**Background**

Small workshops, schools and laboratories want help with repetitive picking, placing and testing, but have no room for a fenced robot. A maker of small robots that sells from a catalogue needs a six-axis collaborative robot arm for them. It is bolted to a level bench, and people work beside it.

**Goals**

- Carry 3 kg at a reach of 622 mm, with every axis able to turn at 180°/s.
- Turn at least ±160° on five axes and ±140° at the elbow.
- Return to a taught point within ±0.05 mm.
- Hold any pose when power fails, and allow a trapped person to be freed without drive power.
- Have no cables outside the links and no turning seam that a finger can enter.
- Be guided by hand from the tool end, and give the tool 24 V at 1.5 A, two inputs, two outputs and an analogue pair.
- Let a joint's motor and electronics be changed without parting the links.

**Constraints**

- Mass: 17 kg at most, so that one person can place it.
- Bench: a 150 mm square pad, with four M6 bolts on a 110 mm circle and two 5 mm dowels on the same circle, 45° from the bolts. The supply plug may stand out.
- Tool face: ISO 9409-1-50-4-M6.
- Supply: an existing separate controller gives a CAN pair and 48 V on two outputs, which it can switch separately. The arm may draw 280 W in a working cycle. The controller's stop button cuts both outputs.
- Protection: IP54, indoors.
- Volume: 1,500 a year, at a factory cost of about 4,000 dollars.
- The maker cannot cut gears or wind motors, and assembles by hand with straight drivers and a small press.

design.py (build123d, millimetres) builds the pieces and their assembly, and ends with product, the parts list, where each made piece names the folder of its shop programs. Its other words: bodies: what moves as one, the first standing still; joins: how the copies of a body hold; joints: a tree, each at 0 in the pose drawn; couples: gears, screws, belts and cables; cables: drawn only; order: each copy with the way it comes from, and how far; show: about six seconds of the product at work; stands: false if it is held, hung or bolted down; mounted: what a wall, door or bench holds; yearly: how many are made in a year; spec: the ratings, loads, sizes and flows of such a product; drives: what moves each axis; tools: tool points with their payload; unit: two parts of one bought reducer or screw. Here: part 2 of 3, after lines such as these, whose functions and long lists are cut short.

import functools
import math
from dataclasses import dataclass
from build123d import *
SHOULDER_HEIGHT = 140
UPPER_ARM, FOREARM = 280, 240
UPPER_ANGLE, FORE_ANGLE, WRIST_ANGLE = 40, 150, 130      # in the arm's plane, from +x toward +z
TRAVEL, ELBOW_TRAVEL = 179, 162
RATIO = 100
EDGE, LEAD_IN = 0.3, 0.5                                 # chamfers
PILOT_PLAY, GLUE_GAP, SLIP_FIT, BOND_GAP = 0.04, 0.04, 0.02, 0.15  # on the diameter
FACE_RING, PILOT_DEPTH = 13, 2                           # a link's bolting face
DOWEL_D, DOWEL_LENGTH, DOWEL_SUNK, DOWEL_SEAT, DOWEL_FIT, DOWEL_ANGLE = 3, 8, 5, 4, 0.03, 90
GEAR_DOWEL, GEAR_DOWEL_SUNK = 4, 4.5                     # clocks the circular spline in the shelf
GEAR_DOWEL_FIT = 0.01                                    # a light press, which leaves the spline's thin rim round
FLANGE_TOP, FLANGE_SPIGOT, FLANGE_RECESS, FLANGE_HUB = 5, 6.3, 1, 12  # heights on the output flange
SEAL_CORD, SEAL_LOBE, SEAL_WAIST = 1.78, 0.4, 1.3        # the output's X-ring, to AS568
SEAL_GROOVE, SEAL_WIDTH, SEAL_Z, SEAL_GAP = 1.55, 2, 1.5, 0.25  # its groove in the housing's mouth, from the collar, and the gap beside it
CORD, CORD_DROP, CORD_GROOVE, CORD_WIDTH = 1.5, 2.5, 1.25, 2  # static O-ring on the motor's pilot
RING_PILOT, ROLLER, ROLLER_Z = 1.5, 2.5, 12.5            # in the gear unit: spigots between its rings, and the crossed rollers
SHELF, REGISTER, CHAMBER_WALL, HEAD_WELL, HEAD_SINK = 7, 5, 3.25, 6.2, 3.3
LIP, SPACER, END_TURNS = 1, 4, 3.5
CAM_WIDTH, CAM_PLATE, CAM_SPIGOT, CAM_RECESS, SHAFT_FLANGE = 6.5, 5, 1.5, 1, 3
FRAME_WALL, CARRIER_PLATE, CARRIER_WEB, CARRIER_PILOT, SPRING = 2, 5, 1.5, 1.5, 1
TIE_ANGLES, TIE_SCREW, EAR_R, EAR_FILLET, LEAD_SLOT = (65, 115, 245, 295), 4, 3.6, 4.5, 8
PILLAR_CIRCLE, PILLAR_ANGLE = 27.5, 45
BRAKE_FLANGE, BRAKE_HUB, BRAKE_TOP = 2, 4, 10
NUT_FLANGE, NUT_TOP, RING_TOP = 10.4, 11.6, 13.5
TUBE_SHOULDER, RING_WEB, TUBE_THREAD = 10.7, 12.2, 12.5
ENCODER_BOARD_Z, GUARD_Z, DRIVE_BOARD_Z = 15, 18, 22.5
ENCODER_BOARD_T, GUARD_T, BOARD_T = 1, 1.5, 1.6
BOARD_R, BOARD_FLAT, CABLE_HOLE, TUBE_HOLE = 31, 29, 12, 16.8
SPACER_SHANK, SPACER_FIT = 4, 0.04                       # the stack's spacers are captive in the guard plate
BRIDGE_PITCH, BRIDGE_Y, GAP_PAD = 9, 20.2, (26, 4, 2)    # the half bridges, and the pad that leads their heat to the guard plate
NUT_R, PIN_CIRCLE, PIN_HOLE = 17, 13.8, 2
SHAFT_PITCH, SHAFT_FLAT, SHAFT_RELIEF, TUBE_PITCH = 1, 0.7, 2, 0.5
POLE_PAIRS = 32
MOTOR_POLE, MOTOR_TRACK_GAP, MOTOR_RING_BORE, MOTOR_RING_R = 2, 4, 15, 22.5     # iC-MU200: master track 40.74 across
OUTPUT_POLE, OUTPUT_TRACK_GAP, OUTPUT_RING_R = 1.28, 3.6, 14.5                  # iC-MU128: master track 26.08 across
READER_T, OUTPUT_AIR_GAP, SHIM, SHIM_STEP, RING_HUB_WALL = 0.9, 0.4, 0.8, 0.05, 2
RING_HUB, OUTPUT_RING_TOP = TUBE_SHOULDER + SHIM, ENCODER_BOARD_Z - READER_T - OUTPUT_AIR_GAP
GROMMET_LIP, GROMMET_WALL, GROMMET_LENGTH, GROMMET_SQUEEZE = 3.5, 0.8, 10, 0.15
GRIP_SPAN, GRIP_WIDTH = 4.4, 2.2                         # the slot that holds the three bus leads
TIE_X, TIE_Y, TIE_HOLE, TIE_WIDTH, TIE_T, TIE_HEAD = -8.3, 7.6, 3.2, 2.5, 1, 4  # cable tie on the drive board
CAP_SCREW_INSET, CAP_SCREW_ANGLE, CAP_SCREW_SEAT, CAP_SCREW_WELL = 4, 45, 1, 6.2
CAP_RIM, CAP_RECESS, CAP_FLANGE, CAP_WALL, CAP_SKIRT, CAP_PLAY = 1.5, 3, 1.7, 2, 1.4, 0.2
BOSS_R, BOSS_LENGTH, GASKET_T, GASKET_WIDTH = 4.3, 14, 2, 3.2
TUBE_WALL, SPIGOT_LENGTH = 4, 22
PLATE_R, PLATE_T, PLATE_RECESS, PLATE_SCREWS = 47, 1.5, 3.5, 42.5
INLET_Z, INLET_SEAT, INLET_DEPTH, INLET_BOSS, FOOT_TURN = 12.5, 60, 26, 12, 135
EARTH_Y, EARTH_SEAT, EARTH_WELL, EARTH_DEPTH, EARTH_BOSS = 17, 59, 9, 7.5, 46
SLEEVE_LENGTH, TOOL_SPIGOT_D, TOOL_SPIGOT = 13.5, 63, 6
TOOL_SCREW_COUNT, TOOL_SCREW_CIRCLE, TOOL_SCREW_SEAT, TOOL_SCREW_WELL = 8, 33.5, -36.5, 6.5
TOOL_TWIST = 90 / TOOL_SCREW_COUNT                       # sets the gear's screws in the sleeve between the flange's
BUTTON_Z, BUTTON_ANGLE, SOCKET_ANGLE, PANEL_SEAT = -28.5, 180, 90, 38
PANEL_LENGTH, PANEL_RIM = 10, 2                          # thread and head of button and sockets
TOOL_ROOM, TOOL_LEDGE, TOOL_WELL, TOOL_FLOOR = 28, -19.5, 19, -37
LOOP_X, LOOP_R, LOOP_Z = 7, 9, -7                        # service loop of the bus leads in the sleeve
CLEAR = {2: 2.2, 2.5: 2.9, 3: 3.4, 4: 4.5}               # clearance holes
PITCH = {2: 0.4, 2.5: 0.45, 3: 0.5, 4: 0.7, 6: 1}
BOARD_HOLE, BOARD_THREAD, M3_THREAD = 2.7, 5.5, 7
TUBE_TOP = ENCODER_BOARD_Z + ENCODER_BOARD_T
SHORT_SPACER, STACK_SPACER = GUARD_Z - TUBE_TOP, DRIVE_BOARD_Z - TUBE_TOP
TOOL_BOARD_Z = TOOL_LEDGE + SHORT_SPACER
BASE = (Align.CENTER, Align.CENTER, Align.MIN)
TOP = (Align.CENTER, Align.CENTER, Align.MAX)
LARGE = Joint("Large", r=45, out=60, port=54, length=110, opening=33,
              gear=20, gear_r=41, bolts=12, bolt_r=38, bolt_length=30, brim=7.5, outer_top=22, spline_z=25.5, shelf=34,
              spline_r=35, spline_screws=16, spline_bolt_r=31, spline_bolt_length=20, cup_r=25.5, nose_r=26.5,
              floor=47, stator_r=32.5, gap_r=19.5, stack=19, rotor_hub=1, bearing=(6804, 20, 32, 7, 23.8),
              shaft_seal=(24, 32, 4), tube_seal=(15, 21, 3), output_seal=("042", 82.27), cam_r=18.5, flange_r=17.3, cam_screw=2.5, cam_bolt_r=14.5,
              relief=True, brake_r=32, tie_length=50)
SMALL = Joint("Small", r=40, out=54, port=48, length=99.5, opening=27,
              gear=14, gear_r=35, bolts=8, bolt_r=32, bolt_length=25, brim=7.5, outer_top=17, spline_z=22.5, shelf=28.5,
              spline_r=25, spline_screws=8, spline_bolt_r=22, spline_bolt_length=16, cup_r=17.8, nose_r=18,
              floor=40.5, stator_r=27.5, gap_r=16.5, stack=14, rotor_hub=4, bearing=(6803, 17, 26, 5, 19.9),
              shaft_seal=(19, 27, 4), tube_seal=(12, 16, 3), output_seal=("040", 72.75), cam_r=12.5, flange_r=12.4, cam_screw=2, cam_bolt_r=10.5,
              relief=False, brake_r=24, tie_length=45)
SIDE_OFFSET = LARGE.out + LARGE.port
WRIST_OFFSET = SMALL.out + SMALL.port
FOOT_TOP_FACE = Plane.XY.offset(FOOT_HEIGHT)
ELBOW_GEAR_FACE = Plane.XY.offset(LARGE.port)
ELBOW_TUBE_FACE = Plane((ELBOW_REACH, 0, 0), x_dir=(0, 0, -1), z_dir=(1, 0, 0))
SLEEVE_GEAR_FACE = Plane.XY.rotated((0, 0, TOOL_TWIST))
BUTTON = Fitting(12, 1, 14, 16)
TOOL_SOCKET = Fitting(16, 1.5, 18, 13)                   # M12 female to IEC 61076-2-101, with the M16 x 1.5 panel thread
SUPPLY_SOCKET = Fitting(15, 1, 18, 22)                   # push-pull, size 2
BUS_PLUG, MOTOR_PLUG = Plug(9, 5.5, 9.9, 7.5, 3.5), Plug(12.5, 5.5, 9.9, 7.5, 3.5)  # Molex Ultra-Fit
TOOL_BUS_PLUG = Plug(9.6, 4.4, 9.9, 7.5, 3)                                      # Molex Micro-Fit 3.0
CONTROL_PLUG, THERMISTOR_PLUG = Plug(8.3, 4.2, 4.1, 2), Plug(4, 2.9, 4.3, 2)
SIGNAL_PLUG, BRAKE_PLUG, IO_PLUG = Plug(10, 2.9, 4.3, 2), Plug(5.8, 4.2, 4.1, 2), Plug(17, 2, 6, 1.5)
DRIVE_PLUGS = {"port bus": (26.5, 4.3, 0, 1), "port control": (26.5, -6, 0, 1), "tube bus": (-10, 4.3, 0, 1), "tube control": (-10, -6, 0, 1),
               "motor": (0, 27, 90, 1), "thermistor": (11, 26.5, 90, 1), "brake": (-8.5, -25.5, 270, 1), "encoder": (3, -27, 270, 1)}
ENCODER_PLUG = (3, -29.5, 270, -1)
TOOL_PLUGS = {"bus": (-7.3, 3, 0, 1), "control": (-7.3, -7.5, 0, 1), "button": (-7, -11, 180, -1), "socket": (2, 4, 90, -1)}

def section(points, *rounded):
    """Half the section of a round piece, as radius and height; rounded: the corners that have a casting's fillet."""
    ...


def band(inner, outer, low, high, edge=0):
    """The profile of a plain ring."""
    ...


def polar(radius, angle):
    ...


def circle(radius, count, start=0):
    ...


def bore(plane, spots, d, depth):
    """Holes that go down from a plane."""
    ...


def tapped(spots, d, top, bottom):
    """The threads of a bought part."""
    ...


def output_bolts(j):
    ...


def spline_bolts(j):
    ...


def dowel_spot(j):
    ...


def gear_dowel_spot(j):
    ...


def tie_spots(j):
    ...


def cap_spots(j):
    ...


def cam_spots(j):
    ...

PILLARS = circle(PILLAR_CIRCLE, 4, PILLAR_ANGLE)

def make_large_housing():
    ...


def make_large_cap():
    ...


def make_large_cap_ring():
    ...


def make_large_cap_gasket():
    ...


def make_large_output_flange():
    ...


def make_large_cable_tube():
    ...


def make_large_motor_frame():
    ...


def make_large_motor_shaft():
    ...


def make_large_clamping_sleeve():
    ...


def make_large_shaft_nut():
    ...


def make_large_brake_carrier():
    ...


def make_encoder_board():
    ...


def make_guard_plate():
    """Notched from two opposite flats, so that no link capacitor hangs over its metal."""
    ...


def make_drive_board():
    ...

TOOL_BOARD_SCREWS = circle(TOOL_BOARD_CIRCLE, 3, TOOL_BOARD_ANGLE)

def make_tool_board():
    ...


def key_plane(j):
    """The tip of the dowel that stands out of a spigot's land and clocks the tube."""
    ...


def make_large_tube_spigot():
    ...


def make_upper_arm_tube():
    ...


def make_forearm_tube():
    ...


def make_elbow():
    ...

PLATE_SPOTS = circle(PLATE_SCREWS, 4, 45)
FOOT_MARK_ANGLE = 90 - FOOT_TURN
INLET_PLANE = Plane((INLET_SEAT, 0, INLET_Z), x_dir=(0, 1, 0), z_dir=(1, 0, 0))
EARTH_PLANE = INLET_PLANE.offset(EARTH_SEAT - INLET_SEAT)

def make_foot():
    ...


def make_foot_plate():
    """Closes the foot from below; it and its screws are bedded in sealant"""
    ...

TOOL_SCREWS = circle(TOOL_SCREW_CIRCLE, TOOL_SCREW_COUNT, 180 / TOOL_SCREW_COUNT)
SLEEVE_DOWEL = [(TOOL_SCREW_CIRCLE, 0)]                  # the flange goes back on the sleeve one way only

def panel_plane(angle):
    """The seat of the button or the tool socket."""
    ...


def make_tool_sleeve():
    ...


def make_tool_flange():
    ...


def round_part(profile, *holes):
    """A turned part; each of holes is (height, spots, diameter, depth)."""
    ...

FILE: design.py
def circular_spline(j):
    """The spigot under it centres it in the bearing's inner ring."""
    teeth, inner, outer, lip = j.cup_r + 0.1, j.cup_r + 0.8, j.spline_r - 0.01, j.spline_z - RING_PILOT
    return round_part([(teeth, j.spline_z), (inner, j.spline_z), (inner, lip), (j.spline_pilot, lip, EDGE), (j.spline_pilot, j.spline_z), (outer, j.spline_z, EDGE),
                       (outer, j.shelf, EDGE), (teeth, j.shelf, EDGE)],
                      (j.shelf, spline_bolts(j), CLEAR[3], j.shelf - j.spline_z), (j.shelf, gear_dowel_spot(j), GEAR_DOWEL - GEAR_DOWEL_FIT, GEAR_DOWEL_SUNK))


def wave_generator(j):
    """The cam in its flexible bearing; its spigot centres it in the motor shaft, whose flange and screws lie inside that bearing's bore."""
    top, plate, outer, spigot = j.shaft_end + CAM_RECESS, j.shaft_end - CAM_PLATE, j.cup_r - 0.55, j.tube_seal[1] / 2 - SLIP_FIT / 2
    hollow, well, low = j.shaft_bore, j.cam_r, top - CAM_WIDTH
    return round_part([(hollow, plate), (well, plate), (well, low), (outer, low, LEAD_IN), (outer, top, LEAD_IN), (well, top), (well, j.shaft_end), (spigot, j.shaft_end),
                       (spigot, j.shaft_end + CAM_SPIGOT, EDGE), (hollow, j.shaft_end + CAM_SPIGOT)], (j.shaft_end, cam_spots(j), CLEAR[j.cam_screw], CAM_PLATE))


def roller_path(j, gap):
    """The line between the output bearing's rings: round the crossed rollers, then out round the inner ring's threads."""
    radius, neck, step = j.roller_r + gap, j.spline_bolt_r + 3 + 5 * gap, ROLLER_Z + ROLLER + 0.5 - 5 * gap
    return [(radius, ROLLER_Z - ROLLER), (radius + ROLLER, ROLLER_Z), (radius, ROLLER_Z + ROLLER)] + ([(radius, step), (neck, step)] if neck > radius else [])


def bearing_inner(j):
    path, low, inner, recess = roller_path(j, 0), j.brim + 1, j.cup_r + 0.8, j.spline_z - RING_PILOT - 0.2
    return round_part([(inner, low), (j.roller_r, low), *path, (path[-1][0], j.spline_z), (j.spline_pilot, j.spline_z), (j.spline_pilot, recess), (inner, recess)],
                      (j.spline_z, spline_bolts(j), 3, j.spline_thread))


def bearing_outer(j):
    path, recess = roller_path(j, 0.04), j.brim + RING_PILOT + 0.2
    return round_part([(path[0][0], recess), (j.brim_pilot, recess), (j.brim_pilot, j.brim), (j.gear_r, j.brim), (j.gear_r, j.outer_top, EDGE), (path[-1][0], j.outer_top), *path[::-1]],
                      (j.outer_top, output_bolts(j), CLEAR[3], j.outer_top - j.brim))


def stator(j):
    low, high, inner, coil = j.stack_z, j.stack_z + j.stack, j.gap_r + 0.25, j.stator_r - 1.5
    return round_part([(inner, low), (inner + 1, low), (inner + 1, low - END_TURNS, 1), (coil, low - END_TURNS, 1), (coil, low), (j.stator_r, low, EDGE),
                       (j.stator_r, high), (coil, high), (coil, high + END_TURNS, 1), (inner + 1, high + END_TURNS, 1), (inner + 1, high), (inner, high)])


def rotor(j):
    inner, outer, high = j.shaft_r + GLUE_GAP / 2, j.gap_r - 0.25, j.stack_z + j.stack
    return round_part([(inner, j.stack_z, EDGE), (outer, j.stack_z, EDGE), (outer, high, EDGE), (j.collar_r, high), (j.collar_r, j.rear_bearing), (inner, j.rear_bearing, EDGE)])


def raceway(j, gap):
    """The inner ring's outside with the groove that the balls run in."""
    radius, width = j.bearing[4] / 2, j.bearing[3]
    side = radius + 5 * gap
    return [(side, 0), (side, width / 2 - 1.2), (radius - 0.5 + gap, width / 2 - 0.4), (radius - 0.5 + gap, width / 2 + 0.4), (side, width / 2 + 1.2), (side, width)]


def ball_inner(j):
    return round_part([(j.shaft_r, j.bearing[3], EDGE), (j.shaft_r, 0, EDGE), *raceway(j, 0)])


def ball_outer(j):
    return round_part([(j.seat_r, j.bearing[3], EDGE), (j.seat_r, 0, EDGE), *raceway(j, 0.03)])


def wave_spring(j):
    """Drawn flat at its working height, half its free one"""
    return round_part(band(j.seat_r - 2.3, j.seat_r - 0.3, 0, SPRING))


def lip_seal(size):
    """Open toward the gear's grease."""
    inner, outer, width = size[0] / 2, size[1] / 2, size[2]
    step, web = (outer - inner) / 10, width - 1
    return round_part([(inner, 0.6), (inner + 2 * step, 0.3), (inner + 4 * step, web), (outer - 3 * step, web), (outer - 3 * step, 0), (outer, 0, EDGE),
                       (outer, width, LEAD_IN), (inner + 2 * step, width), (inner, 1.2)])


def x_ring(j):
    """The output seal, drawn free on its collar; the groove squeezes it by 13%."""
    middle, span = j.seal_r + SEAL_CORD / 2, SEAL_CORD - 2 * SEAL_LOBE
    with BuildPart() as part:
        with BuildSketch(Plane.XZ):
            with Locations((middle, 0)):
                Rectangle(SEAL_WAIST, SEAL_WAIST)
                with GridLocations(span, span, 2, 2):
                    Circle(SEAL_LOBE)
        revolve(axis=Axis.Z)
    return part.part


def o_ring(j):
    with BuildPart() as part:
        Torus(j.nose_r - CORD_GROOVE + CORD / 2, CORD / 2)
    return part.part


def bush_profile(j, inner):
    seat, lip = j.tube_bore + GROMMET_SQUEEZE, j.tube_seat - 0.1
    return [(inner, -GROMMET_LENGTH), (seat, -GROMMET_LENGTH, LEAD_IN), (seat, 0), (lip, 0), (lip, GROMMET_LIP), (inner, GROMMET_LIP)]


def grommet(j):
    """At the board's end of a cable tube, where the leads slide. It is slit along one side, like the grip, and goes round the finished leads."""
    return round_part(bush_profile(j, j.tube_bore - GROMMET_WALL))


def cable_grip(j):
    """At the output's end: it holds the leads, so that they twist along the tube and not at a plug."""
    with BuildPart() as part:
        revolve(section(bush_profile(j, 0)), Axis.Z)
        with BuildSketch():
            SlotCenterToCenter(GRIP_SPAN, GRIP_WIDTH, rotation=90)
        extrude(amount=GROMMET_LENGTH, both=True, mode=Mode.SUBTRACT)
    return part.part


def cable_tie():
    """Closed round the bus leads and the drive board, from the board's underside."""
    span, height = 2 * TIE_Y - TIE_T, BOARD_T + BUS_PLUG.height / 2 + GRIP_WIDTH / 2
    with BuildPart() as part:
        with BuildSketch(Plane.YZ.offset(TIE_X)):
            with Locations((0, height / 2)):
                RectangleRounded(span + 2 * TIE_T, height + 2 * TIE_T, TIE_T)
                Rectangle(span, height, mode=Mode.SUBTRACT)
        extrude(amount=TIE_WIDTH / 2, both=True)
        with Locations((TIE_X + (TIE_HEAD - TIE_WIDTH) / 2, -span / 2, height + TIE_T)):
            Box(TIE_HEAD, TIE_HEAD, TIE_HEAD - 1, align=(Align.CENTER, Align.MAX, Align.MAX))
    return part.part


def brake_body(j):
    """Pressure plate, armature, springs and coil as one; the pillars hold it by its ears. From the brake's seat."""
    inner, disc = j.shaft_r + 3, j.disc_r + 0.5
    with BuildPart() as part:
        revolve(section([(inner, 0), (j.brake_r, 0), (j.brake_r, BRAKE_TOP, LEAD_IN), (inner, BRAKE_TOP), (inner, BRAKE_HUB), (disc, BRAKE_HUB),
                         (disc, BRAKE_FLANGE), (inner, BRAKE_FLANGE)]), Axis.Z)
        with BuildSketch():
            with PolarLocations(PILLAR_CIRCLE - 2, 4, PILLAR_ANGLE):
                SlotCenterToCenter(4, 6.5)
        extrude(amount=BRAKE_FLANGE)
        with BuildSketch(Plane.XY.offset(BRAKE_FLANGE)):
            with PolarLocations(PILLAR_CIRCLE + 2, 4, PILLAR_ANGLE):
                SlotCenterToCenter(4, 7.6)
        extrude(amount=BRAKE_TOP, mode=Mode.SUBTRACT)
        bore(Plane.XY.offset(BRAKE_FLANGE), PILLARS, BOARD_HOLE, BRAKE_FLANGE)
    return part.part


def brake_disc(j):
    low, disc = -SPRING - CARRIER_WEB, j.disc_r
    with BuildPart() as part:
        revolve(section([(0, low), (j.collar_r, low), (j.collar_r, BRAKE_FLANGE + 0.1), (disc, BRAKE_FLANGE + 0.1), (disc, BRAKE_HUB - 0.1),
                         (j.shaft_r + 2.5, BRAKE_HUB - 0.1), (j.shaft_r + 2.5, BRAKE_HUB), (0, BRAKE_HUB)]), Axis.Z)
        with BuildSketch():
            Circle(j.shaft_r + PILOT_PLAY / 2)
            Rectangle(2 * (j.shaft_r - SHAFT_FLAT + PILOT_PLAY), 4 * j.shaft_r, mode=Mode.INTERSECT)
        extrude(amount=BRAKE_HUB, both=True, mode=Mode.SUBTRACT)
    return part.part


def motor_ring():
    """Its collar centres it on the shaft nut."""
    collar, low = NUT_R + 1.5, NUT_FLANGE + 0.2
    return round_part([(MOTOR_RING_BORE, NUT_TOP), (NUT_R, NUT_TOP), (NUT_R, low, 0.2), (collar, low), (collar, NUT_TOP), (MOTOR_RING_R, NUT_TOP),
                       (MOTOR_RING_R, RING_TOP, 0.2), (MOTOR_RING_BORE, RING_TOP)])


def output_ring(j):
    hub = j.tube_seat + RING_HUB_WALL
    return round_part([(j.tube_seat, RING_HUB), (hub, RING_HUB), (hub, RING_WEB), (OUTPUT_RING_R, RING_WEB), (OUTPUT_RING_R, OUTPUT_RING_TOP, 0.2), (j.tube_seat, OUTPUT_RING_TOP)])


def encoder_shim(j):
    return round_part(band(j.tube_seat, j.tube_seat + RING_HUB_WALL, TUBE_SHOULDER, RING_HUB))


def ring_nut(j):
    """A slotted round nut; with it off, the output's ring lifts off and the motor comes out."""
    with BuildPart() as part:
        revolve(section(band(j.tube_seat, j.tube_seat + 1, OUTPUT_RING_TOP, TUBE_TOP)), Axis.Z)
        with Locations((0, 0, TUBE_TOP)):
            Box(TUBE_HOLE, 1.5, 0.8, align=TOP, mode=Mode.SUBTRACT)
    return part.part


PILLAR_LENGTH, PILLAR_STUD, STACK_STUD = ENCODER_BOARD_Z - BRAKE_FLANGE, 6, 12


def pillar():
    """Boards and guard plate slide onto its upper stud."""
    with BuildPart() as part:
        with BuildSketch():
            RegularPolygon(2.25, 6, major_radius=False)
        extrude(amount=PILLAR_LENGTH)
        revolve(section([(0, -PILLAR_STUD), (1.25, -PILLAR_STUD, EDGE), (1.25, PILLAR_LENGTH + STACK_STUD, EDGE), (0, PILLAR_LENGTH + STACK_STUD)]), Axis.Z)
    return part.part


def stack_nut():
    with BuildPart() as part:
        with BuildSketch():
            RegularPolygon(2.5, 6, major_radius=False)
        extrude(amount=2)
        revolve(section([(1.25, 0), (2.9, 0, 0.35), (2.9, 2, 0.35), (1.25, 2)]), Axis.Z, mode=Mode.INTERSECT)
    return part.part


def stack_spacer():
    inner, shank = BOARD_HOLE / 2, (SPACER_SHANK + SPACER_FIT) / 2
    return round_part([(inner, 0, EDGE), (2.5, 0), (2.5, SHORT_SPACER), (shank, SHORT_SPACER), (shank, STACK_SPACER, 0.2), (inner, STACK_SPACER)])


def gap_pad():
    """Drawn as the transistors squeeze it."""
    with BuildPart() as part:
        Box(*GAP_PAD, align=BASE)
    return part.part


def spacer(length):
    return round_part(band(BOARD_HOLE / 2, 2.5, 0, length))


def dowel(d):
    return round_part([(0, 0), (d / 2, 0, d / 10), (d / 2, DOWEL_LENGTH, d / 10), (0, DOWEL_LENGTH)])


def hex_socket(top, across, depth):
    with BuildSketch(Plane.XY.offset(top - depth)) as sketch:
        RegularPolygon(across / 2, 6, major_radius=False)
    return sketch.sketch


def screw(d, length, head, key, key_depth):
    """head: its profile from the shank outward and up."""
    top = head[-1][1]
    with BuildPart() as part:
        revolve(section([(0, -length), (d / 2, -length, 0.12 * d), (d / 2, 0), *head, (0, top)]), Axis.Z)
        extrude(hex_socket(top, key, key_depth), key_depth, mode=Mode.SUBTRACT)
    return part.part


def cap_screw(d, length):
    head, key = {2: (1.9, 1.5), 2.5: (2.25, 2), 3: (2.75, 2.5), 4: (3.5, 3)}[d]
    return screw(d, length, [(head, 0), (head, d, d / 10)], key, 0.55 * d)


def button_screw(d, length):
    return screw(d, length, [(0.95 * d, 0), (0.95 * d, 0.08 * d), (0.86 * d, 0.22 * d), (0.42 * d, 0.55 * d)], {3: 2, 4: 2.5}[d], 0.35 * d)


def connector(plug):
    with BuildPart() as part:
        with Locations((-plug.plug, 0, 0)):
            Box(plug.socket, plug.width, plug.height, align=(Align.MAX, Align.CENTER, Align.MIN))
        with Locations((0, 0, plug.height / 2)):
            Box(plug.plug, plug.width - 2, plug.height - 0.6, align=(Align.MAX, Align.CENTER, Align.CENTER))
        with Locations((-plug.plug, 0, plug.height - 0.3)):
            Box(plug.plug, plug.width / 4, plug.height / 4, align=BASE)      # latch and key
    return part.part


def fitting_profile(f):
    """Tail, thread and head."""
    r = f.thread / 2
    return [(0, -f.length), (r - 1, -f.length), (r - 1, -PANEL_LENGTH), (r, -PANEL_LENGTH), (r, 0), (f.head / 2, 0), (f.head / 2, PANEL_RIM, LEAD_IN)]


def push_button():
    return round_part([*fitting_profile(BUTTON), (4.8, PANEL_RIM), (4.8, 1), (4.2, 1), (4.2, 2.2, EDGE), (0, 2.2)])


def tool_socket():
    """The plug's M12 x 1 coupling screw goes into the mouth, round the 8.2 insert."""
    return round_part([*fitting_profile(TOOL_SOCKET), (6, PANEL_RIM), (6, -7), (4.1, -7), (4.1, 1, EDGE), (0, 1)], (1, circle(2.7, 7) + [(0, 0)], 0.8, 5))


def supply_socket():
    """The plug's 12 mm nose latches in the mouth, over six pins."""
    with BuildPart() as part:
        revolve(section([*fitting_profile(SUPPLY_SOCKET), (6, PANEL_RIM, EDGE), (6, -9), (0, -9)]), Axis.Z)
        with Locations(*[(x, y, -9) for x, y in circle(2.8, 6)]):
            Cylinder(0.65, 5, align=BASE)
    return part.part


# ================================================================ the arm in its pose
def along(angle):
    x, z = polar(1, angle)
    return Vector(x, 0, z)


def joint_frame(j, centre, cap_side, port_side):
    return Plane(centre - cap_side * j.out, x_dir=port_side, z_dir=cap_side).location


def toward(frame, x=0, y=0, z=1):
    """A direction given in a frame."""
    return [round(v, 6) for v in (frame * Pos(x, y, z)).position - frame.position]


def at(frame, x=0, y=0, z=0):
    return [round(v, 3) for v in (frame * Pos(x, y, z)).position]


UP, BACK = Vector(0, 0, 1), Vector(0, 1, 0)
BASE_CENTRE = UP * SHOULDER_HEIGHT
SHOULDER_CENTRE = BASE_CENTRE - BACK * SIDE_OFFSET

ELBOW_CENTRE = SHOULDER_CENTRE + along(UPPER_ANGLE) * UPPER_ARM
BEND_CENTRE = ELBOW_CENTRE + BACK * SIDE_OFFSET
WRIST_1_CENTRE = BEND_CENTRE + along(FORE_ANGLE) * FOREARM
WRIST_2_CENTRE = WRIST_1_CENTRE - BACK * WRIST_OFFSET
WRIST_3_CENTRE = WRIST_2_CENTRE + along(WRIST_ANGLE) * WRIST_OFFSET

SIZES = [LARGE, LARGE, LARGE, SMALL, SMALL, SMALL]
FRAMES = [joint_frame(LARGE, BASE_CENTRE, UP, -BACK),
          joint_frame(LARGE, SHOULDER_CENTRE, -BACK, along(UPPER_ANGLE)),
          joint_frame(LARGE, ELBOW_CENTRE, -BACK, -along(UPPER_ANGLE)),
          joint_frame(SMALL, WRIST_1_CENTRE, BACK, -along(FORE_ANGLE)),
          joint_frame(SMALL, WRIST_2_CENTRE, -along(WRIST_ANGLE), BACK),
          joint_frame(SMALL, WRIST_3_CENTRE, along(WRIST_ANGLE - 90), -along(WRIST_ANGLE))]
FOOT = Rot(0, 0, FOOT_TURN)
ELBOW = Plane(BEND_CENTRE, x_dir=along(FORE_ANGLE), z_dir=-BACK).location
TOOL = FRAMES[5]
PORTS = [frame * j.port_face.location for j, frame in zip(SIZES, FRAMES)]
# The face that each joint's output is bolted to, and the four that take tube spigots
OUTPUTS = [FOOT * FOOT_TOP_FACE.location, PORTS[0], ELBOW * ELBOW_GEAR_FACE.location, PORTS[4], PORTS[5], TOOL * SLEEVE_GEAR_FACE.location]
# Each cable grip is turned on its output so that the leads lie untwisted where the joint's zero notches meet, in the middle of its travel
GRIPS = [face * Rot(0, 0, turn) for face, turn in zip(OUTPUTS, (FOOT_MARK_ANGLE + 180, 180, 180, 180, 180, -TOOL_TWIST))]
SPIGOTS = [(LARGE, PORTS[1]), (LARGE, PORTS[2]), (SMALL, ELBOW * ELBOW_TUBE_FACE.location), (SMALL, PORTS[3])]
SEATS = [frame * Pos(0, 0, j.brake_z) for j, frame in zip(SIZES, FRAMES)]
REARS = [frame * Pos(0, 0, j.length) for j, frame in zip(SIZES, FRAMES)]
TOOL_BOARD = TOOL * Pos(0, 0, TOOL_BOARD_Z)
FLIP = Rot(180, 0, 0)

LINKS = ["base", "shoulder", "upper arm", "forearm", "wrist 1", "wrist 2", "tool"]
HOUSED = ["shoulder", "upper arm", "upper arm", "forearm", "wrist 1", "wrist 2"]    # the link that holds each motor
DRIVEN = ["base", "shoulder", "forearm", "wrist 1", "wrist 2", "tool"]              # the link on each output
SPIGOT_LINKS = ["upper arm", "upper arm", "forearm", "forearm"]


def plug_place(spot, thickness):
    x, y, heading, side = spot
    return Pos(x, y, thickness if side > 0 else 0) * Rot(0, 0, heading) * (Location() if side > 0 else FLIP)


def spread(frame, spots, z):
    return [frame * Pos(x, y, z) for x, y in spots]


def joint_places(k):
    """Where each piece of joint k lies, by the body that carries it."""
    j, frame, face, seat, rear = SIZES[k], FRAMES[k], OUTPUTS[k], SEATS[k], REARS[k]
    size, drive, tube_top = j.name, seat * Pos(0, 0, DRIVE_BOARD_Z), j.brake_z + TUBE_TOP
    bearings = [frame * Pos(0, 0, z) for z in (j.front_bearing, j.rear_bearing)]
    on_drive = {name: drive * plug_place(spot, BOARD_T) for name, spot in DRIVE_PLUGS.items()}
    housed = {
        f"{size} housing": [frame], f"{size} output seal": [frame * Pos(0, 0, SEAL_Z + SEAL_WIDTH / 2)], f"{size} circular spline": [frame], f"{size} output bearing inner": [frame],
        "Gear dowel": spread(frame, gear_dowel_spot(j), j.shelf - GEAR_DOWEL_SUNK), f"{size} spline screw": spread(frame, spline_bolts(j), j.shelf_top - HEAD_SINK),
        f"{size} motor frame": [frame], f"{size} frame seal": [frame * Pos(0, 0, j.cord_z)], f"{size} stator": [frame], f"{size} shaft seal": [frame * Pos(0, 0, j.nose)],
        f"{size} ball bearing outer": bearings, f"{size} wave spring": [frame * Pos(0, 0, j.spring_z)], f"{size} brake carrier": [frame],
        f"{size} tie screw": spread(seat, tie_spots(j), 0), f"{size} brake": [seat], "Pillar": spread(seat, PILLARS, BRAKE_FLANGE),
        "Encoder board": [seat * Pos(0, 0, ENCODER_BOARD_Z)], "Stack spacer": spread(seat, PILLARS, TUBE_TOP),
        "Guard plate": [seat * Pos(0, 0, GUARD_Z)], "Gap pad": [seat * Pos(0, BRIDGE_Y, GUARD_Z + GUARD_T)],
        "Drive board": [drive], "Cable tie": [drive], "Stack nut": spread(drive, PILLARS, BOARD_T),
        "Bus connector": [on_drive["port bus"], on_drive["tube bus"]], "Control connector": [on_drive["port control"], on_drive["tube control"]],
        "Motor connector": [on_drive["motor"]], "Thermistor connector": [on_drive["thermistor"]], "Brake connector": [on_drive["brake"]],
        "Signal connector": [on_drive["encoder"], seat * Pos(0, 0, ENCODER_BOARD_Z) * plug_place(ENCODER_PLUG, ENCODER_BOARD_T)],
        f"{size} cap gasket": [rear * Pos(0, 0, -(CAP_RECESS + CAP_FLANGE + GASKET_T) / 2)], f"{size} cap": [rear], f"{size} cap ring": [rear],
        "Cap screw": spread(rear, cap_spots(j), CAP_SCREW_SEAT)}
    driven = {
        "Dowel": spread(face, dowel_spot(j), -PILOT_DEPTH - DOWEL_SUNK), f"{size} output flange": [face],
        f"{size} cable tube": [face], f"{size} cable grip": [GRIPS[k] * Pos(0, 0, FLANGE_RECESS) * FLIP], f"{size} grommet": [face * Pos(0, 0, tube_top)],
        f"{size} flexspline": [face], f"{size} output bearing outer": [face], f"{size} output screw": spread(face, output_bolts(j), j.outer_top),
        f"{size} encoder shim": [face * Pos(0, 0, j.brake_z)], f"{size} output encoder ring": [face * Pos(0, 0, j.brake_z)], f"{size} ring nut": [face * Pos(0, 0, j.brake_z)]}
    spinning = {
        f"{size} motor shaft": [frame], f"{size} tube seal": [frame * Pos(0, 0, j.shaft_end + CAM_SPIGOT)], f"{size} ball bearing inner": bearings,
        f"{size} clamping sleeve": [frame * Pos(0, 0, j.floor)], f"{size} rotor": [frame],
        f"{size} brake disc": [seat], f"{size} shaft nut": [seat], "Motor encoder ring": [seat], f"{size} wave generator": [frame],
        f"{size} cam screw": [place * FLIP for place in spread(frame, cam_spots(j), j.shaft_end - CAM_PLATE)]}
    return {HOUSED[k]: housed, DRIVEN[k]: driven, f"rotor {k + 1}": spinning}


def spigot_places(k):
    j, face = SPIGOTS[k]
    return {SPIGOT_LINKS[k]: {
        "Dowel": [*spread(face, dowel_spot(j), -PILOT_DEPTH - DOWEL_SUNK), face * key_plane(j).offset(-DOWEL_LENGTH).location],
        f"{j.name} tube spigot": [face], "Spigot screw": spread(face, output_bolts(j), SPIGOT_LENGTH)}}


def link_places():
    plate = FOOT * Pos(0, 0, PLATE_RECESS - PLATE_T)
    on_board = {name: TOOL_BOARD * plug_place(spot, BOARD_T) for name, spot in TOOL_PLUGS.items()}
    return {
        "base": {"Foot": [FOOT], "Foot plate": [plate], "Plate screw": [place * FLIP for place in spread(plate, PLATE_SPOTS, 0)],
                 "Supply socket": [FOOT * INLET_PLANE.location], "Earth screw": [FOOT * EARTH_PLANE.location * Pos(EARTH_Y, 0)]},
        "upper arm": {"Upper arm tube": [SPIGOTS[0][1]]},
        "forearm": {"Elbow": [ELBOW], "Forearm tube": [SPIGOTS[2][1]]},
        "tool": {"Tool sleeve": [TOOL], "Dowel": spread(TOOL, SLEEVE_DOWEL, DOWEL_SUNK - DOWEL_LENGTH - SLEEVE_LENGTH),
                 "Tool flange": [TOOL], "Tool screw": [place * FLIP for place in spread(TOOL, TOOL_SCREWS, TOOL_SCREW_SEAT)],
                 "Short spacer": spread(TOOL, TOOL_BOARD_SCREWS, TOOL_LEDGE), "Tool board": [TOOL_BOARD], "Board screw": spread(TOOL_BOARD, TOOL_BOARD_SCREWS, BOARD_T),
                 "Tool bus connector": [on_board["bus"]], "Control connector": [on_board["control"]], "Signal connector": [on_board["button"]], "Tool connector": [on_board["socket"]],
                 "Guiding button": [TOOL * panel_plane(BUTTON_ANGLE).location], "Tool socket": [TOOL * panel_plane(SOCKET_ANGLE).location]}}


PLACES, BODIES = {}, {link: [] for link in LINKS}


def register(places):
    """Numbers the copies and gives them to their bodies; returns their names by piece, without the size."""
    names = {}
    for body, pieces in places.items():
        for piece, spots in pieces.items():
            known = PLACES.setdefault(piece, [])
            new = [f"{piece}-{len(known) + n + 1}" for n in range(len(spots))]
            known += spots
            BODIES.setdefault(body, []).extend(new)
            names[piece.removeprefix("Large ").removeprefix("Small ").lower()] = new
    return names


JOINT_COPIES = [register(joint_places(k)) for k in range(6)]
SPIGOT_COPIES = [register(spigot_places(k)) for k in range(4)]
LINK_COPIES = register(link_places())


def copies(piece, shape):
    return [place * shape for place in PLACES[piece]]


# ================================================================ harness
# Each section of the bus is a finished, tested lead with a two-pole power plug and a four-pole control plug at both ends. These pass the 9 bore of a cable tube
# one behind the other, before the flange is bolted on. The cores are loose, extra-fine stranded and FEP-insulated, and lie with a little slack for their twist.
POWER_D, DATA_D, PHASE_D, THIN_D, TOOL_LEAD_D = 2.2, 2.2, 1.6, 1, 2
BEND = 7.5
# Each bus lead: diameter, finish, its place in the bundle, its plug and its place there, in pitches
BUS = [(POWER_D, "red plastic", 2.2, "bus", 0.5), (POWER_D, "black plastic", 0, "bus", -0.5), (DATA_D, "blue plastic", -2.2, "control", 0)]
PLUG_Z = DRIVE_BOARD_Z + BOARD_T + BUS_PLUG.height / 2


def way(body, frame, *points):
    """Points of a lead, each with its heading, given in a frame."""
    return [[body, at(frame, *point), toward(frame, *heading)] for point, heading in points]


def backward(points):
    return [[body, point, [-v for v in heading]] for body, point, heading in points[::-1]]


def through_tube(k, side, plug, pin):
    """From a joint's output, up its cable tube, in which the bundle twists, to the drive board."""
    x, y = DRIVE_PLUGS[f"tube {plug}"][:2]
    return (way(DRIVEN[k], GRIPS[k], ((0, side, -1), (0, 0, 1)), ((0, side, 8), (0, 0, 1)))
            + way(HOUSED[k], SEATS[k], ((0, side, BRAKE_TOP), (0, 0, 1)), ((0, side, PLUG_Z - BEND - 0.5), (0, 0, 1)), ((x, y + pin * BUS_PLUG.pitch, PLUG_Z), (-1, 0, 0))))


def up_from_port(k, side, plug, pin):
    """From a joint's side port, up beside the motor, to the drive board. The bundle rolls half a turn on the way, where nothing moves."""
    j, (x, y) = SIZES[k], DRIVE_PLUGS[f"port {plug}"][:2]
    riser, top = max(j.frame_r + 3, x + BEND), j.brake_z + PLUG_Z
    mouth, roll = j.port - 3, riser + 0.5
    return way(HOUSED[k], FRAMES[k], ((mouth, -side, j.out), (-1, 0, 0)), ((roll - side, 0, j.out + mouth - roll), (0, 0.04 * y, 1)),
               ((riser, y + pin * BUS_PLUG.pitch, top - (riser - x)), (0, 0, 1)), ((x, y + pin * BUS_PLUG.pitch, top), (-1, 0, 0)))


def service_loop(side, plug, pin):
    """From the tool board once round the sleeve's bore to J6's grip: it lets the flange stand 70 off the sleeve while it is plugged."""
    (x, y), low, turn = TOOL_PLUGS[plug][:2], TOOL_BOARD_Z + BOARD_T + TOOL_BUS_PLUG.height / 2, LOOP_R - side
    grip = FLANGE_RECESS - GROMMET_LIP
    return (way("tool", TOOL, ((x, y + pin * TOOL_BUS_PLUG.pitch, low), (1, 0, 0)), ((LOOP_X, side, low + 3.5), (1, 0, 0.3)), ((LOOP_X + turn, LOOP_R, LOOP_Z), (0, 1, 0)),
                ((LOOP_X, LOOP_R + turn, LOOP_Z), (-1, 0, 0)), ((-LOOP_X, LOOP_R + turn, LOOP_Z), (-1, 0, 0)),
                ((-LOOP_X - turn, LOOP_R, LOOP_Z - 1), (0, -1, -0.1)), ((-LOOP_X, side, grip - LOOP_X), (1, 0, 0)))
            + way("tool", GRIPS[5], ((0, side, grip), (0, 0, 1))))


def bus_routes(side, plug, pin):
    """The seven sections of one bus lead, from the supply socket to the tool board."""
    inlet, turn = INLET_SEAT - SUPPLY_SOCKET.length, 25
    foot = way("base", FOOT, ((inlet, -side, INLET_Z), (-1, 0, 0)), ((turn, -side, INLET_Z + 2), (-1, 0, 0.2)), ((0, -side, INLET_Z + 2 * turn), (0, 0, 1)))
    elbow = way("forearm", ELBOW, ((0, -side, 40), (0, 0, -1)), ((40, -side, 0), (1, 0, 0)))
    tube = [through_tube(k, side, plug, pin) for k in range(6)]
    port = [up_from_port(k, side, plug, pin) for k in range(6)]
    return [foot + tube[0], backward(port[0]) + tube[1], backward(port[1]) + port[2], backward(tube[2]) + elbow + port[3],
            backward(tube[3]) + port[4], backward(tube[4]) + port[5], backward(service_loop(side, plug, pin) + tube[5])]


def joint_leads(k):
    """Three phases, the winding's thermistor, two brake leads and the encoders' flat cable."""
    j, body, seat, leads = SIZES[k], HOUSED[k], SEATS[k], []
    board, winding = DRIVE_BOARD_Z + BOARD_T, j.stack_z + j.stack + END_TURNS - j.brake_z
    y, past = DRIVE_PLUGS["motor"][1], max(j.stator_r - 1.5, j.brake_r + PHASE_D)
    for x, colour in ((-MOTOR_PLUG.pitch, "yellow"), (0, "green"), (MOTOR_PLUG.pitch, "brown")):
        leads.append((PHASE_D, f"{colour} plastic", way(body, seat, ((0.6 * x, j.stator_r - 3.3, winding), (0, 0, 1)), ((0.6 * x, past, 1), (0, 0.2, 1)),
                                                        ((x, max(y + 6, past), PLUG_Z - 6), (0, 0, 1)), ((x, y, PLUG_Z), (0, -1, 0)))))
    (x, y), top = DRIVE_PLUGS["thermistor"][:2], board + THERMISTOR_PLUG.height / 2
    leads.append((THIN_D, "white plastic", way(body, seat, ((1.2, j.stator_r - 1.8, winding), (0, 0.1, 1)), ((2.2, past + 1.2, 1), (0.2, 0.2, 1)),
                                               ((x, y + 5.5, top - 5.5), (0, 0, 1)), ((x, y, top), (0, -1, 0)))))
    x, y = DRIVE_PLUGS["brake"][:2]
    for side, colour in ((-0.6, "red"), (0.6, "black")):
        coil, top = -math.sqrt(j.brake_r ** 2 - (x + side) ** 2), board + BRAKE_PLUG.height / 2
        rise = min(y - 6, coil - 5)
        leads.append((THIN_D, f"{colour} plastic", way(body, seat, ((x + side, coil, BRAKE_TOP - 3), (0, -1, 0)), ((x + side, rise, BRAKE_TOP + 3), (0, 0, 1)),
                                                       ((x + side, rise, top - 6), (0, 0, 1)), ((x + side, y, top), (0, 1, 0)))))
    (x, y), low, high = ENCODER_PLUG[:2], ENCODER_BOARD_Z - SIGNAL_PLUG.height / 2, board + SIGNAL_PLUG.height / 2
    leads.append((THIN_D, "grey plastic", way(body, seat, ((x, y, low), (0, -1, 0)), ((x, y - 5, (low + high) / 2), (0, 0, 1)), ((x, DRIVE_PLUGS["encoder"][1], high), (0, 1, 0)))))
    return leads


def tool_leads():
    z = BUTTON_Z - TOOL_BOARD_Z
    button = way("tool", TOOL_BOARD, ((BUTTON.length - PANEL_SEAT, 0, z), (1, 0, 0)), ((*TOOL_PLUGS["button"][:2], -SIGNAL_PLUG.height / 2), (1, 0, 0)))
    socket = way("tool", TOOL_BOARD, ((0, PANEL_SEAT - TOOL_SOCKET.length, z), (0, -1, 0)), ((*TOOL_PLUGS["socket"][:2], -IO_PLUG.height / 2 - 0.2), (0, -1, 0)))
    return [(THIN_D, "grey plastic", button), (TOOL_LEAD_D, "black plastic", socket)]


def harness():
    leads = [(d, finish, route) for d, finish, *place in BUS for route in bus_routes(*place)]
    leads += [lead for k in range(6) for lead in joint_leads(k)] + tool_leads()
    return [{"d": d, "finish": finish, "through": route} for d, finish, route in leads]


# ================================================================ order of assembly
def put(names, frame=None, travel=0, side=1):
    """A step: the copies come along the frame's z, from above or (side -1) from below."""
    return {"put": names, "from": toward(frame, z=side), "travel": travel} if frame else {"put": names}


def group(name, steps, frame, travel, side=1):
    return [{"group": name, "steps": steps}, put(["@" + name], frame, travel, side)]


def output_steps(k):
    """Flange and gear unit go onto the link that they drive, and are screwed down from the gear's side; the gear's dowel then finds the housing's holes.
    That dowel is pressed in while the circular spline lies alone on the anvil, so that no force goes through the rollers.
    Both faces of the flange and the top of the circular spline take a bead of flange sealant, against water from outside and grease from inside."""
    c, face = JOINT_COPIES[k], OUTPUTS[k]
    flange = [put(c["output flange"]), put(c["cable tube"], face, 20), put(c["cable grip"], face, 15, -1)]
    spline = [put(c["circular spline"]), put(c["gear dowel"], face, 15)]
    gear = [put(c["output bearing inner"] + c["output bearing outer"]), put(c["flexspline"], face, 35, -1), *group(f"spline {k + 1}", spline, face, 15)]
    return [put(c["dowel"], face, 15), *group(f"flange {k + 1}", flange, face, 20), *group(f"gear {k + 1}", gear, face, 100), put(c["output screw"], face, 50)]


def housing_steps(k):
    """The seal is laid into its groove with the mouth in view. Its free bore passes over the gear unit, and the register centres the housing
    from 4.4 above its seat; the seal reaches the collar's lead-in at 3.4."""
    return [put(JOINT_COPIES[k]["housing"]), put(JOINT_COPIES[k]["output seal"], FRAMES[k], 10, -1)]


def motor_steps(k):
    """The motor is built and run on the bench, then goes in through the cap opening.
    Both lip seals face the shoulder that enters them, so each is led over it by a tapered fitting sleeve. The shaft's sleeve is drawn off
    through the empty bearing seat, and only then does the front bearing go down the shaft; the cable tube's is drawn off through the shaft's bore.
    The cam is rigid, so the motor is turned slowly to and fro, its brake released, while the tie screws are drawn: the cam centres the frame in its pilot's play."""
    c, frame = JOINT_COPIES[k], FRAMES[k]
    shaft = [put(c["motor shaft"]), put(c["tube seal"], frame, 15, -1)]
    bearing = [[inner, outer] for inner, outer in zip(c["ball bearing inner"], c["ball bearing outer"])]
    nut = [put(c["shaft nut"]), put(c["motor encoder ring"], frame, 10)]
    motor = [put(c["motor frame"]), put(c["frame seal"], frame, 15, -1), put(c["shaft seal"], frame, 15, -1), put(c["stator"], frame, 35),
             *group(f"shaft {k + 1}", shaft, frame, 65, -1), put(bearing[0], frame, 60), put(c["clamping sleeve"], frame, 50), put(c["rotor"], frame, 45),
             put(bearing[1], frame, 25), put(c["wave spring"], frame, 20), put(c["brake carrier"], frame, 25),
             put(c["brake"] + c["brake disc"], frame, 20), put(c["pillar"], frame, 20), *group(f"nut {k + 1}", nut, frame, 30),
             put(c["wave generator"], frame, 15, -1), put(c["cam screw"], frame, 15, -1)]
    return [*group(f"motor {k + 1}", motor, frame, 95), put(c["tie screw"], frame, 80)]


def drive_sockets(c):
    return c["bus connector"] + c["control connector"] + c["motor connector"] + c["thermistor connector"] + c["brake connector"] + c["signal connector"][:1]


def closing_steps(k):
    """Output encoder, boards and cap. The shim is chosen by a depth gauge from the pillars' tops to the tube's shoulder, less the ring's and the reader's heights and the air gap.
    The cable tie is threaded through its board beforehand, and closed when the leads are plugged."""
    c, frame = JOINT_COPIES[k], FRAMES[k]
    encoder = [put(c["encoder board"]), put(c["signal connector"][1:], frame, 10, -1)]
    guard = [put(c["guard plate"]), put(c["stack spacer"], frame, 10, -1), put(c["gap pad"], frame, 10)]
    drive = [put(c["drive board"]), put(drive_sockets(c), frame, 10)]
    return [put(c["encoder shim"], frame, 30), put(c["output encoder ring"], frame, 30), put(c["ring nut"], frame, 30), put(c["grommet"], frame, 30),
            *group(f"encoder {k + 1}", encoder, frame, 30),
            *group(f"guard {k + 1}", guard, frame, 25), *group(f"drive {k + 1}", drive, frame, 20), put(c["stack nut"], frame, 20),
            {**put(c["cable tie"]), "in_place": "tied"}, put(c["cap gasket"], frame, 15), put(c["cap"], frame, 15), put(c["cap ring"], frame, 15), put(c["cap screw"], frame, 20)]


def spigot_steps(k):
    (j, face), c = SPIGOTS[k], SPIGOT_COPIES[k]
    spigot = [put(c["tube spigot"]), put(c["dowel"][1:], face * key_plane(j).location, 15)]
    return [put(c["dowel"][:1], face, 15), *group(f"spigot {k + 1}", spigot, face, 15), put(c["spigot screw"], face, 40)]


def order():
    c, housings = LINK_COPIES, [housing_steps(k) for k in range(6)]
    fasten = [put(copy["spline screw"], frame, 100) for copy, frame in zip(JOINT_COPIES, FRAMES)]
    inlet, button, socket = (PLACES[name][0] for name in ("Supply socket", "Guiding button", "Tool socket"))
    steps = [put(c["foot"]), put(c["supply socket"] + c["earth screw"], inlet, 25), put(c["foot plate"], FOOT, 10, -1), put(c["plate screw"], FOOT, 15, -1)]
    upper_arm = [*housings[1], *spigot_steps(0), put(c["upper arm tube"], SPIGOTS[0][1], 35),
                 *group("elbow housing", [*housings[2], *spigot_steps(1)], SPIGOTS[0][1], 35)]
    steps += [*output_steps(0), *group("base housing", housings[0], FRAMES[0], 110), fasten[0], *output_steps(1), *group("upper arm", upper_arm, FRAMES[1], 110), fasten[1]]
    forearm = [put(c["elbow"]), *spigot_steps(2), put(c["forearm tube"], SPIGOTS[2][1], 35),
               *group("wrist housing", [*housings[3], *spigot_steps(3)], SPIGOTS[2][1], 35), *output_steps(2)]
    steps += [*group("forearm", forearm, FRAMES[2], 110, -1), fasten[2]]
    for k, link in ((3, housings[4]), (4, housings[5]), (5, [put(c["tool sleeve"]), put(c["dowel"], TOOL, 15, -1)])):
        steps += [*group(f"output {k + 1}", [*link, *output_steps(k)], FRAMES[k], 100, -1), fasten[k]]
    for k in range(6):
        steps += motor_steps(k) + closing_steps(k)
    board = [put(c["tool board"]), put(c["tool bus connector"] + c["control connector"], TOOL, 10), put(c["signal connector"] + c["tool connector"], TOOL, 10, -1)]
    tool = [put(c["tool flange"]), put(c["guiding button"], button, 25), put(c["tool socket"], socket, 25), put(c["short spacer"], TOOL, 20),
            *group("tool board", board, TOOL, 20), put(c["board screw"], TOOL, 20)]
    return steps + [*group("tool end", tool, TOOL, 20, -1), put(c["tool screw"], TOOL, 45, -1)]


def joins():
    pairs = []
    for k, c in enumerate(JOINT_COPIES):
        link = [LINK_COPIES["foot"], JOINT_COPIES[0]["housing"], LINK_COPIES["elbow"], JOINT_COPIES[4]["housing"], JOINT_COPIES[5]["housing"], LINK_COPIES["tool sleeve"]][k]
        pairs += [[c["dowel"][0], link[0], "press"], [c["ball bearing outer"][0], c["motor frame"][0], "glue"],
                  [c["signal connector"][1], c["encoder board"][0], "solder"]]
        pairs += [[copy, c["drive board"][0], "solder"] for copy in drive_sockets(c)]
        pairs += [[copy, c[host][0], how] for piece, host, how in (
            ("cable tube", "output flange", "glue"), ("grommet", "cable tube", "press"), ("cable grip", "cable tube", "press"), ("cable tie", "drive board", "tie"),
            ("shaft seal", "motor frame", "press"), ("tube seal", "motor shaft", "press"), ("stator", "motor frame", "glue"), ("rotor", "motor shaft", "glue"),
            ("shaft nut", "motor shaft", "glue"), ("motor encoder ring", "shaft nut", "glue"),
            ("gear dowel", "circular spline", "press"), ("stack spacer", "guard plate", "press"), ("gap pad", "guard plate", "glue")) for copy in c[piece]]
    ports = (JOINT_COPIES[1]["housing"], JOINT_COPIES[2]["housing"], LINK_COPIES["elbow"], JOINT_COPIES[3]["housing"])
    for c, port, tube in zip(SPIGOT_COPIES, ports, 2 * LINK_COPIES["upper arm tube"] + 2 * LINK_COPIES["forearm tube"]):
        pairs += [[c["dowel"][0], port[0], "press"], [c["dowel"][1], c["tube spigot"][0], "press"], [tube, c["tube spigot"][0], "glue"]]
    pairs.append([LINK_COPIES["dowel"][0], "Tool sleeve-1", "press"])
    return pairs + [[LINK_COPIES[piece][0], "Tool board-1", "solder"] for piece in ("tool bus connector", "control connector", "signal connector", "tool connector")]


# ================================================================ the pieces
WHITE, ORANGE = "#f4f4f2 paint", "#f2552c plastic"
# N m at the joint, as the gears allow. The large one bears 64 as a lasting load, and lives 10,000 hours at a mean of 52 and 2,000 rpm; the shoulder holds 56 with 3 kg at full reach.
# Its motor gives 0.95, less 0.05 for the seals, through 100:1 at 75%, less 1.2 for the output seal: 66. The small one's gives (0.25 - 0.03) x 100 x 70% - 0.9 = 14.
# Both windings have 0.115 N m an ampere of amplitude: 42 V between lines at 3000 rpm (180 degrees a second), 45 V with the rated current.
RATINGS = {LARGE: {"rated": 64, "peak": 107}, SMALL: {"rated": 10, "peak": 28}}


def made(name, material, finish, *threads):
    return {name: {"folder": name.lower().replace(" ", "_"), "material": material, "finish": finish, **({"threads": list(threads)} if threads else {})}}


def bought(name, what, material, finish, grams, **more):
    return {name: {"bought": what, "material": material, "finish": finish, "grams": grams, **more}}


def fine_thread(male, radius, pitch, start, end):
    return {"male": male, "d": 2 * radius, "pitch": pitch, "from": [0, 0, start], "to": [0, 0, end]}


def joint_pieces(j, motor, brake, grams):
    size, steel, alloy = j.name, "bearing steel 100Cr6", "aluminium 6061-T6"
    gear = f"strain wave reducer unit, size {j.gear}, {RATIO}:1, hat type, hollow, on its sealed crossed roller bearing, {2 * j.gear_r:g} outside"
    motor = f"frameless servo motor {2 * j.stator_r:g} x {j.stack}, 48 V, 3000 rpm, {motor}, with thermistor"
    brake = f"spring-applied brake {2 * j.brake_r:g} x {BRAKE_TOP}, 48 V 6 W, {brake}"
    return {
        **made(f"{size} housing", "aluminium A356", WHITE), **made(f"{size} cap", "PC-ABS", "#f4f4f2 plastic"), **made(f"{size} cap ring", "PC-ABS", ORANGE),
        **made(f"{size} cap gasket", "foam", "black rubber"), **made(f"{size} output flange", alloy, "aluminium"),
        **made(f"{size} cable tube", "stainless steel 420", "stainless steel", fine_thread(True, j.tube_seat, TUBE_PITCH, j.brake_z + TUBE_TOP, j.brake_z + TUBE_THREAD)),
        **made(f"{size} motor frame", alloy, "aluminium"),
        **made(f"{size} motor shaft", "steel C45", "blackened steel", fine_thread(True, j.shaft_r, SHAFT_PITCH, j.brake_z + BRAKE_TOP, j.brake_z + BRAKE_HUB - 0.5)),
        **made(f"{size} clamping sleeve", "stainless steel 303", "stainless steel"),
        **made(f"{size} shaft nut", alloy, "aluminium", fine_thread(False, j.shaft_r, SHAFT_PITCH, BRAKE_HUB, NUT_TOP)), **made(f"{size} brake carrier", alloy, "aluminium"),
        **made(f"{size} tube spigot", alloy, "aluminium"),
        **bought(f"{size} flexspline", gear, "alloy steel 42CrMo4", "steel", grams[0]), **bought(f"{size} circular spline", gear, "ductile iron", "blackened steel", grams[1]),
        **bought(f"{size} wave generator", gear, steel, "steel", grams[2]),
        **bought(f"{size} output bearing inner", gear, steel, "steel", grams[3], threads=tapped(spline_bolts(j), 3, j.spline_z, j.spline_z - j.spline_thread)),
        **bought(f"{size} output bearing outer", gear, steel, "steel", grams[4]),
        **bought(f"{size} stator", motor, "copper", "copper", grams[5]), **bought(f"{size} rotor", motor, "steel", "nickel", grams[6]),
        **bought(f"{size} brake", brake, "steel", "zinc steel", grams[7]), **bought(f"{size} brake disc", brake, "steel", "blackened steel", grams[8]),
        **{f"{size} ball bearing {ring}": {"bought": f"BEARING {j.bearing[0]}"} for ring in ("inner", "outer")},
        **bought(f"{size} wave spring", f"wave spring washer {2 * j.seat_r - 4.6:g} x {2 * j.seat_r - 0.6:g}, free height 2", "spring steel", "blackened steel", 0.6, flexible=True),
        **bought(f"{size} shaft seal", "lip seal {} x {} x {} NBR".format(*j.shaft_seal), "rubber NBR", "black rubber", 2),
        **bought(f"{size} tube seal", "lip seal {} x {} x {} NBR".format(*j.tube_seal), "rubber NBR", "black rubber", 1),
        **bought(f"{size} grommet", f"slit rubber cable bush for a {2 * j.tube_bore:g} bore", "rubber NBR", "black rubber", 0.5),
        **bought(f"{size} cable grip", f"slit rubber strain relief bush for a {2 * j.tube_bore:g} bore", "rubber NBR", "black rubber", 1.2),
        **bought(f"{size} output encoder ring", f"absolute magnetic encoder ring {2 * j.tube_seat:g} x {2 * OUTPUT_RING_R:g}, nonius, {POLE_PAIRS} pole pairs of {OUTPUT_POLE} mm poles",
                 "stainless steel 430", "dark grey plastic", 6),
        **bought(f"{size} encoder shim", f"precision shim ring {2 * j.tube_seat:g} x {2 * (j.tube_seat + RING_HUB_WALL):g} x {SHIM}, from a set to {2 * SHIM} in steps of {SHIM_STEP}",
                 "stainless steel 304", "stainless steel", 0.6),
        **bought(f"{size} ring nut", f"slotted round nut M{2 * j.tube_seat:g} x {TUBE_PITCH}", "brass C360", "nickel", 0.9,
                 threads=[fine_thread(False, j.tube_seat, TUBE_PITCH, OUTPUT_RING_TOP, TUBE_TOP)]),
        **bought(f"{size} output seal", "X-ring AS568-{}, {} x {} NBR 70".format(*j.output_seal, SEAL_CORD), "rubber NBR", "black rubber", 0.8),
        f"{size} frame seal": {"bought": f"ORING {2 * (j.nose_r - CORD_GROOVE):g}x{CORD}"}, f"{size} cam screw": {"bought": f"ISO4762 M{j.cam_screw}x8"},
        f"{size} output screw": {"bought": f"ISO4762 M3x{j.bolt_length}"}, f"{size} spline screw": {"bought": f"ISO4762 M3x{j.spline_bolt_length}"},
        f"{size} tie screw": {"bought": f"ISO4762 M{TIE_SCREW}x{j.tie_length}"}}

def pieces():
    alloy = "aluminium 6061-T6"
    panel = {f: [fine_thread(True, f.thread / 2, f.pitch, 0, -PANEL_LENGTH)] for f in (BUTTON, TOOL_SOCKET, SUPPLY_SOCKET)}
    # Screws are set with thread adhesive; the cap screws have a nylon patch instead, and are drawn to 0.1 N m only.
    # The tie screws are drawn crosswise to 0.5 N m only: the brake carrier's ears stand free, and more would dish it and pinch the rear bearing.
    screws = {"Board screw": "ISO4762 M2.5x8", "Stack nut": "ISO4032 M2.5", "Spigot screw": "ISO4762 M3x30",
              "Plate screw": "ISO7380 M3x6", "Dowel": f"ISO2338 {DOWEL_D}x{DOWEL_LENGTH}", "Gear dowel": f"ISO2338 {GEAR_DOWEL}x{DOWEL_LENGTH}"}
    bright = {"Cap screw": "ISO7380 M3x10", "Earth screw": "ISO7380 M4x6", "Tool screw": "ISO4762 M3x30"}
    # All castings are heat treated to T6 before they are milled. Their M3 threads then strip at 6 kN, and the gears' screws are drawn to 2.5 kN (1.3 N m).
    return {
        **made("Foot", "aluminium A356", WHITE), **made("Foot plate", "aluminium 5052-H32", "aluminium"), **made("Elbow", "aluminium A356", WHITE),
        **made("Upper arm tube", alloy, WHITE), **made("Forearm tube", alloy, WHITE),
        **made("Tool sleeve", alloy, "aluminium"), **made("Tool flange", alloy, "aluminium"), **made("Guard plate", "aluminium 5052-H32", "aluminium"),
        **made("Drive board", "FR4", "green plastic"), **made("Encoder board", "FR4", "green plastic"), **made("Tool board", "FR4", "green plastic"),
        **joint_pieces(LARGE, "0.95 N m rated at 8.3 A, 1.5 N m peak at 13 A", "1.2 N m", (55, 112, 60, 170, 205, 335, 120, 160, 20)),
        **joint_pieces(SMALL, "0.25 N m rated at 2.2 A, 0.7 N m peak at 6.1 A", "0.3 N m", (38, 43, 26, 115, 120, 185, 68, 85, 14)),
        **bought("Motor encoder ring", f"absolute magnetic encoder ring {2 * MOTOR_RING_BORE} x {2 * MOTOR_RING_R:g}, nonius, {POLE_PAIRS} pole pairs of {MOTOR_POLE} mm poles",
                 "stainless steel 430", "dark grey plastic", 12),
        **bought("Pillar", f"hexagon standoff M2.5 x {PILLAR_LENGTH}, male at both ends", "brass C360", "brass", 2.6,
                 threads=[fine_thread(True, 1.25, PITCH[2.5], 0, -PILLAR_STUD), fine_thread(True, 1.25, PITCH[2.5], PILLAR_LENGTH + STACK_STUD, PILLAR_LENGTH)]),
        **bought("Short spacer", "round spacer 2.7 x 5 x 2", "brass C360", "brass", 0.2),
        **bought("Stack spacer", f"press-in spacer 2.7 x 5 x {STACK_SPACER:g}, knurled under its shoulder", "brass C360", "brass", 0.5),
        **bought("Gap pad", "thermal gap pad {} x {} x 2.5, acrylic foam, 3 W/mK".format(*GAP_PAD), "foam", "grey plastic", 0.6),
        **bought("Cable tie", f"cable tie {TIE_WIDTH} x 100", "PA6", "black plastic", 0.2),
        **bought("Bus connector", "Ultra-Fit connector 172310, 2 poles, 14 A, keyed header with latching plug", "PA6", "black plastic", 1.2),
        **bought("Tool bus connector", "Micro-Fit 3.0 connector 43650, 2 poles, 8.5 A, keyed header with latching plug", "PA6", "black plastic", 1.2),
        **bought("Control connector", "JST GH connector, 4 poles, 1 A, keyed header with latching plug", "PA6", "white plastic", 0.3),
        **bought("Thermistor connector", "JST SH connector, 2 poles, 1 A, keyed header with plug", "PA6", "white plastic", 0.1),
        **bought("Motor connector", "Ultra-Fit connector 172310, 3 poles, 14 A, keyed header with latching plug", "PA6", "black plastic", 1.6),
        **bought("Brake connector", "JST GH connector, 2 poles, 1 A, keyed header with latching plug", "PA6", "white plastic", 0.2),
        **bought("Signal connector", "JST SH connector, 8 poles, 1 A, keyed header with plug", "PA6", "white plastic", 0.2),
        **bought("Tool connector", "Pico-Lock 1.5 connector, 8 poles, 2.5 A, keyed header with latching plug", "PA6", "black plastic", 0.4),
        **bought("Guiding button", "push button 12 mm, flat head, lit ring, 24 V, IP65", "stainless steel 304", "stainless steel", 9, threads=panel[BUTTON]),
        **bought("Tool socket", "M12 panel socket, female, A-coded, 8 poles, 30 V 2 A, panel thread M16 x 1.5", "brass C360", "nickel", 15,
                 threads=panel[TOOL_SOCKET] + [fine_thread(False, 6, 1, PANEL_RIM, -5)]),
        **bought("Supply socket", "push-pull panel socket, size 2, 5 pins and earth, 63 V 14 A, IP67, panel thread M15 x 1", "brass C360", "nickel", 20, threads=panel[SUPPLY_SOCKET]),
        **{name: {"bought": size} for name, size in screws.items()},
        **{name: {"bought": size, "material": "stainless steel 304", "finish": "stainless steel"} for name, size in bright.items()}}


# Each axis: its name, its direction, where its middle position lies from the pose as drawn, and the travel that the controller allows each way
AXES = [("base", UP, 0, TRAVEL), ("shoulder", -BACK, 90 - UPPER_ANGLE, TRAVEL), ("elbow", -BACK, UPPER_ANGLE - FORE_ANGLE, ELBOW_TRAVEL),
        ("wrist 1", -BACK, FORE_ANGLE - WRIST_ANGLE, TRAVEL), ("wrist 2", along(WRIST_ANGLE), 90, TRAVEL), ("wrist 3", along(WRIST_ANGLE + 90), 0, TRAVEL)]


def joints():
    main = [{"name": name, "type": "hinge", "on": LINKS[k], "moves": LINKS[k + 1], "at": at(FRAMES[k]), "axis": list(axis), "range": [middle - travel, middle + travel]}
            for k, (name, axis, middle, travel) in enumerate(AXES)]
    return main + [{"name": f"{name} rotor", "type": "hinge", "on": HOUSED[k], "moves": f"rotor {k + 1}", "at": at(SEATS[k]), "axis": list(axis)}
                   for k, (name, axis, *_) in enumerate(AXES)]


def pose(*angles):
    return {name: angle for (name, *_), angle in zip(AXES, angles)}


if __name__ == "__main__":
    assembly = Compound(children=[
        *copies("Foot", make_foot()),  # Foot
        *copies("Foot plate", make_foot_plate()),  # Foot plate
        *copies("Elbow", make_elbow()),  # Elbow
        *copies("Upper arm tube", make_upper_arm_tube()),  # Upper arm tube
        *copies("Forearm tube", make_forearm_tube()),  # Forearm tube
        *copies("Tool sleeve", make_tool_sleeve()),  # Tool sleeve
        *copies("Tool flange", make_tool_flange()),  # Tool flange
        *copies("Tool board", make_tool_board()),  # Tool board
        *copies("Encoder board", make_encoder_board()),  # Encoder board
        *copies("Guard plate", make_guard_plate()),  # Guard plate
        *copies("Drive board", make_drive_board()),  # Drive board
        *copies("Large housing", make_large_housing()),  # Large housing
        *copies("Large cap", make_large_cap()),  # Large cap
        *copies("Large cap ring", make_large_cap_ring()),  # Large cap ring
        *copies("Large cap gasket", make_large_cap_gasket()),  # Large cap gasket
        *copies("Large output flange", make_large_output_flange()),  # Large output flange
        *copies("Large cable tube", make_large_cable_tube()),  # Large cable tube
        *copies("Large motor frame", make_large_motor_frame()),  # Large motor frame
        *copies("Large motor shaft", make_large_motor_shaft()),  # Large motor shaft
        *copies("Large clamping sleeve", make_large_clamping_sleeve()),  # Large clamping sleeve
        *copies("Large shaft nut", make_large_shaft_nut()),  # Large shaft nut
        *copies("Large brake carrier", make_large_brake_carrier()),  # Large brake carrier
        *copies("Large tube spigot", make_large_tube_spigot()),  # Large tube spigot
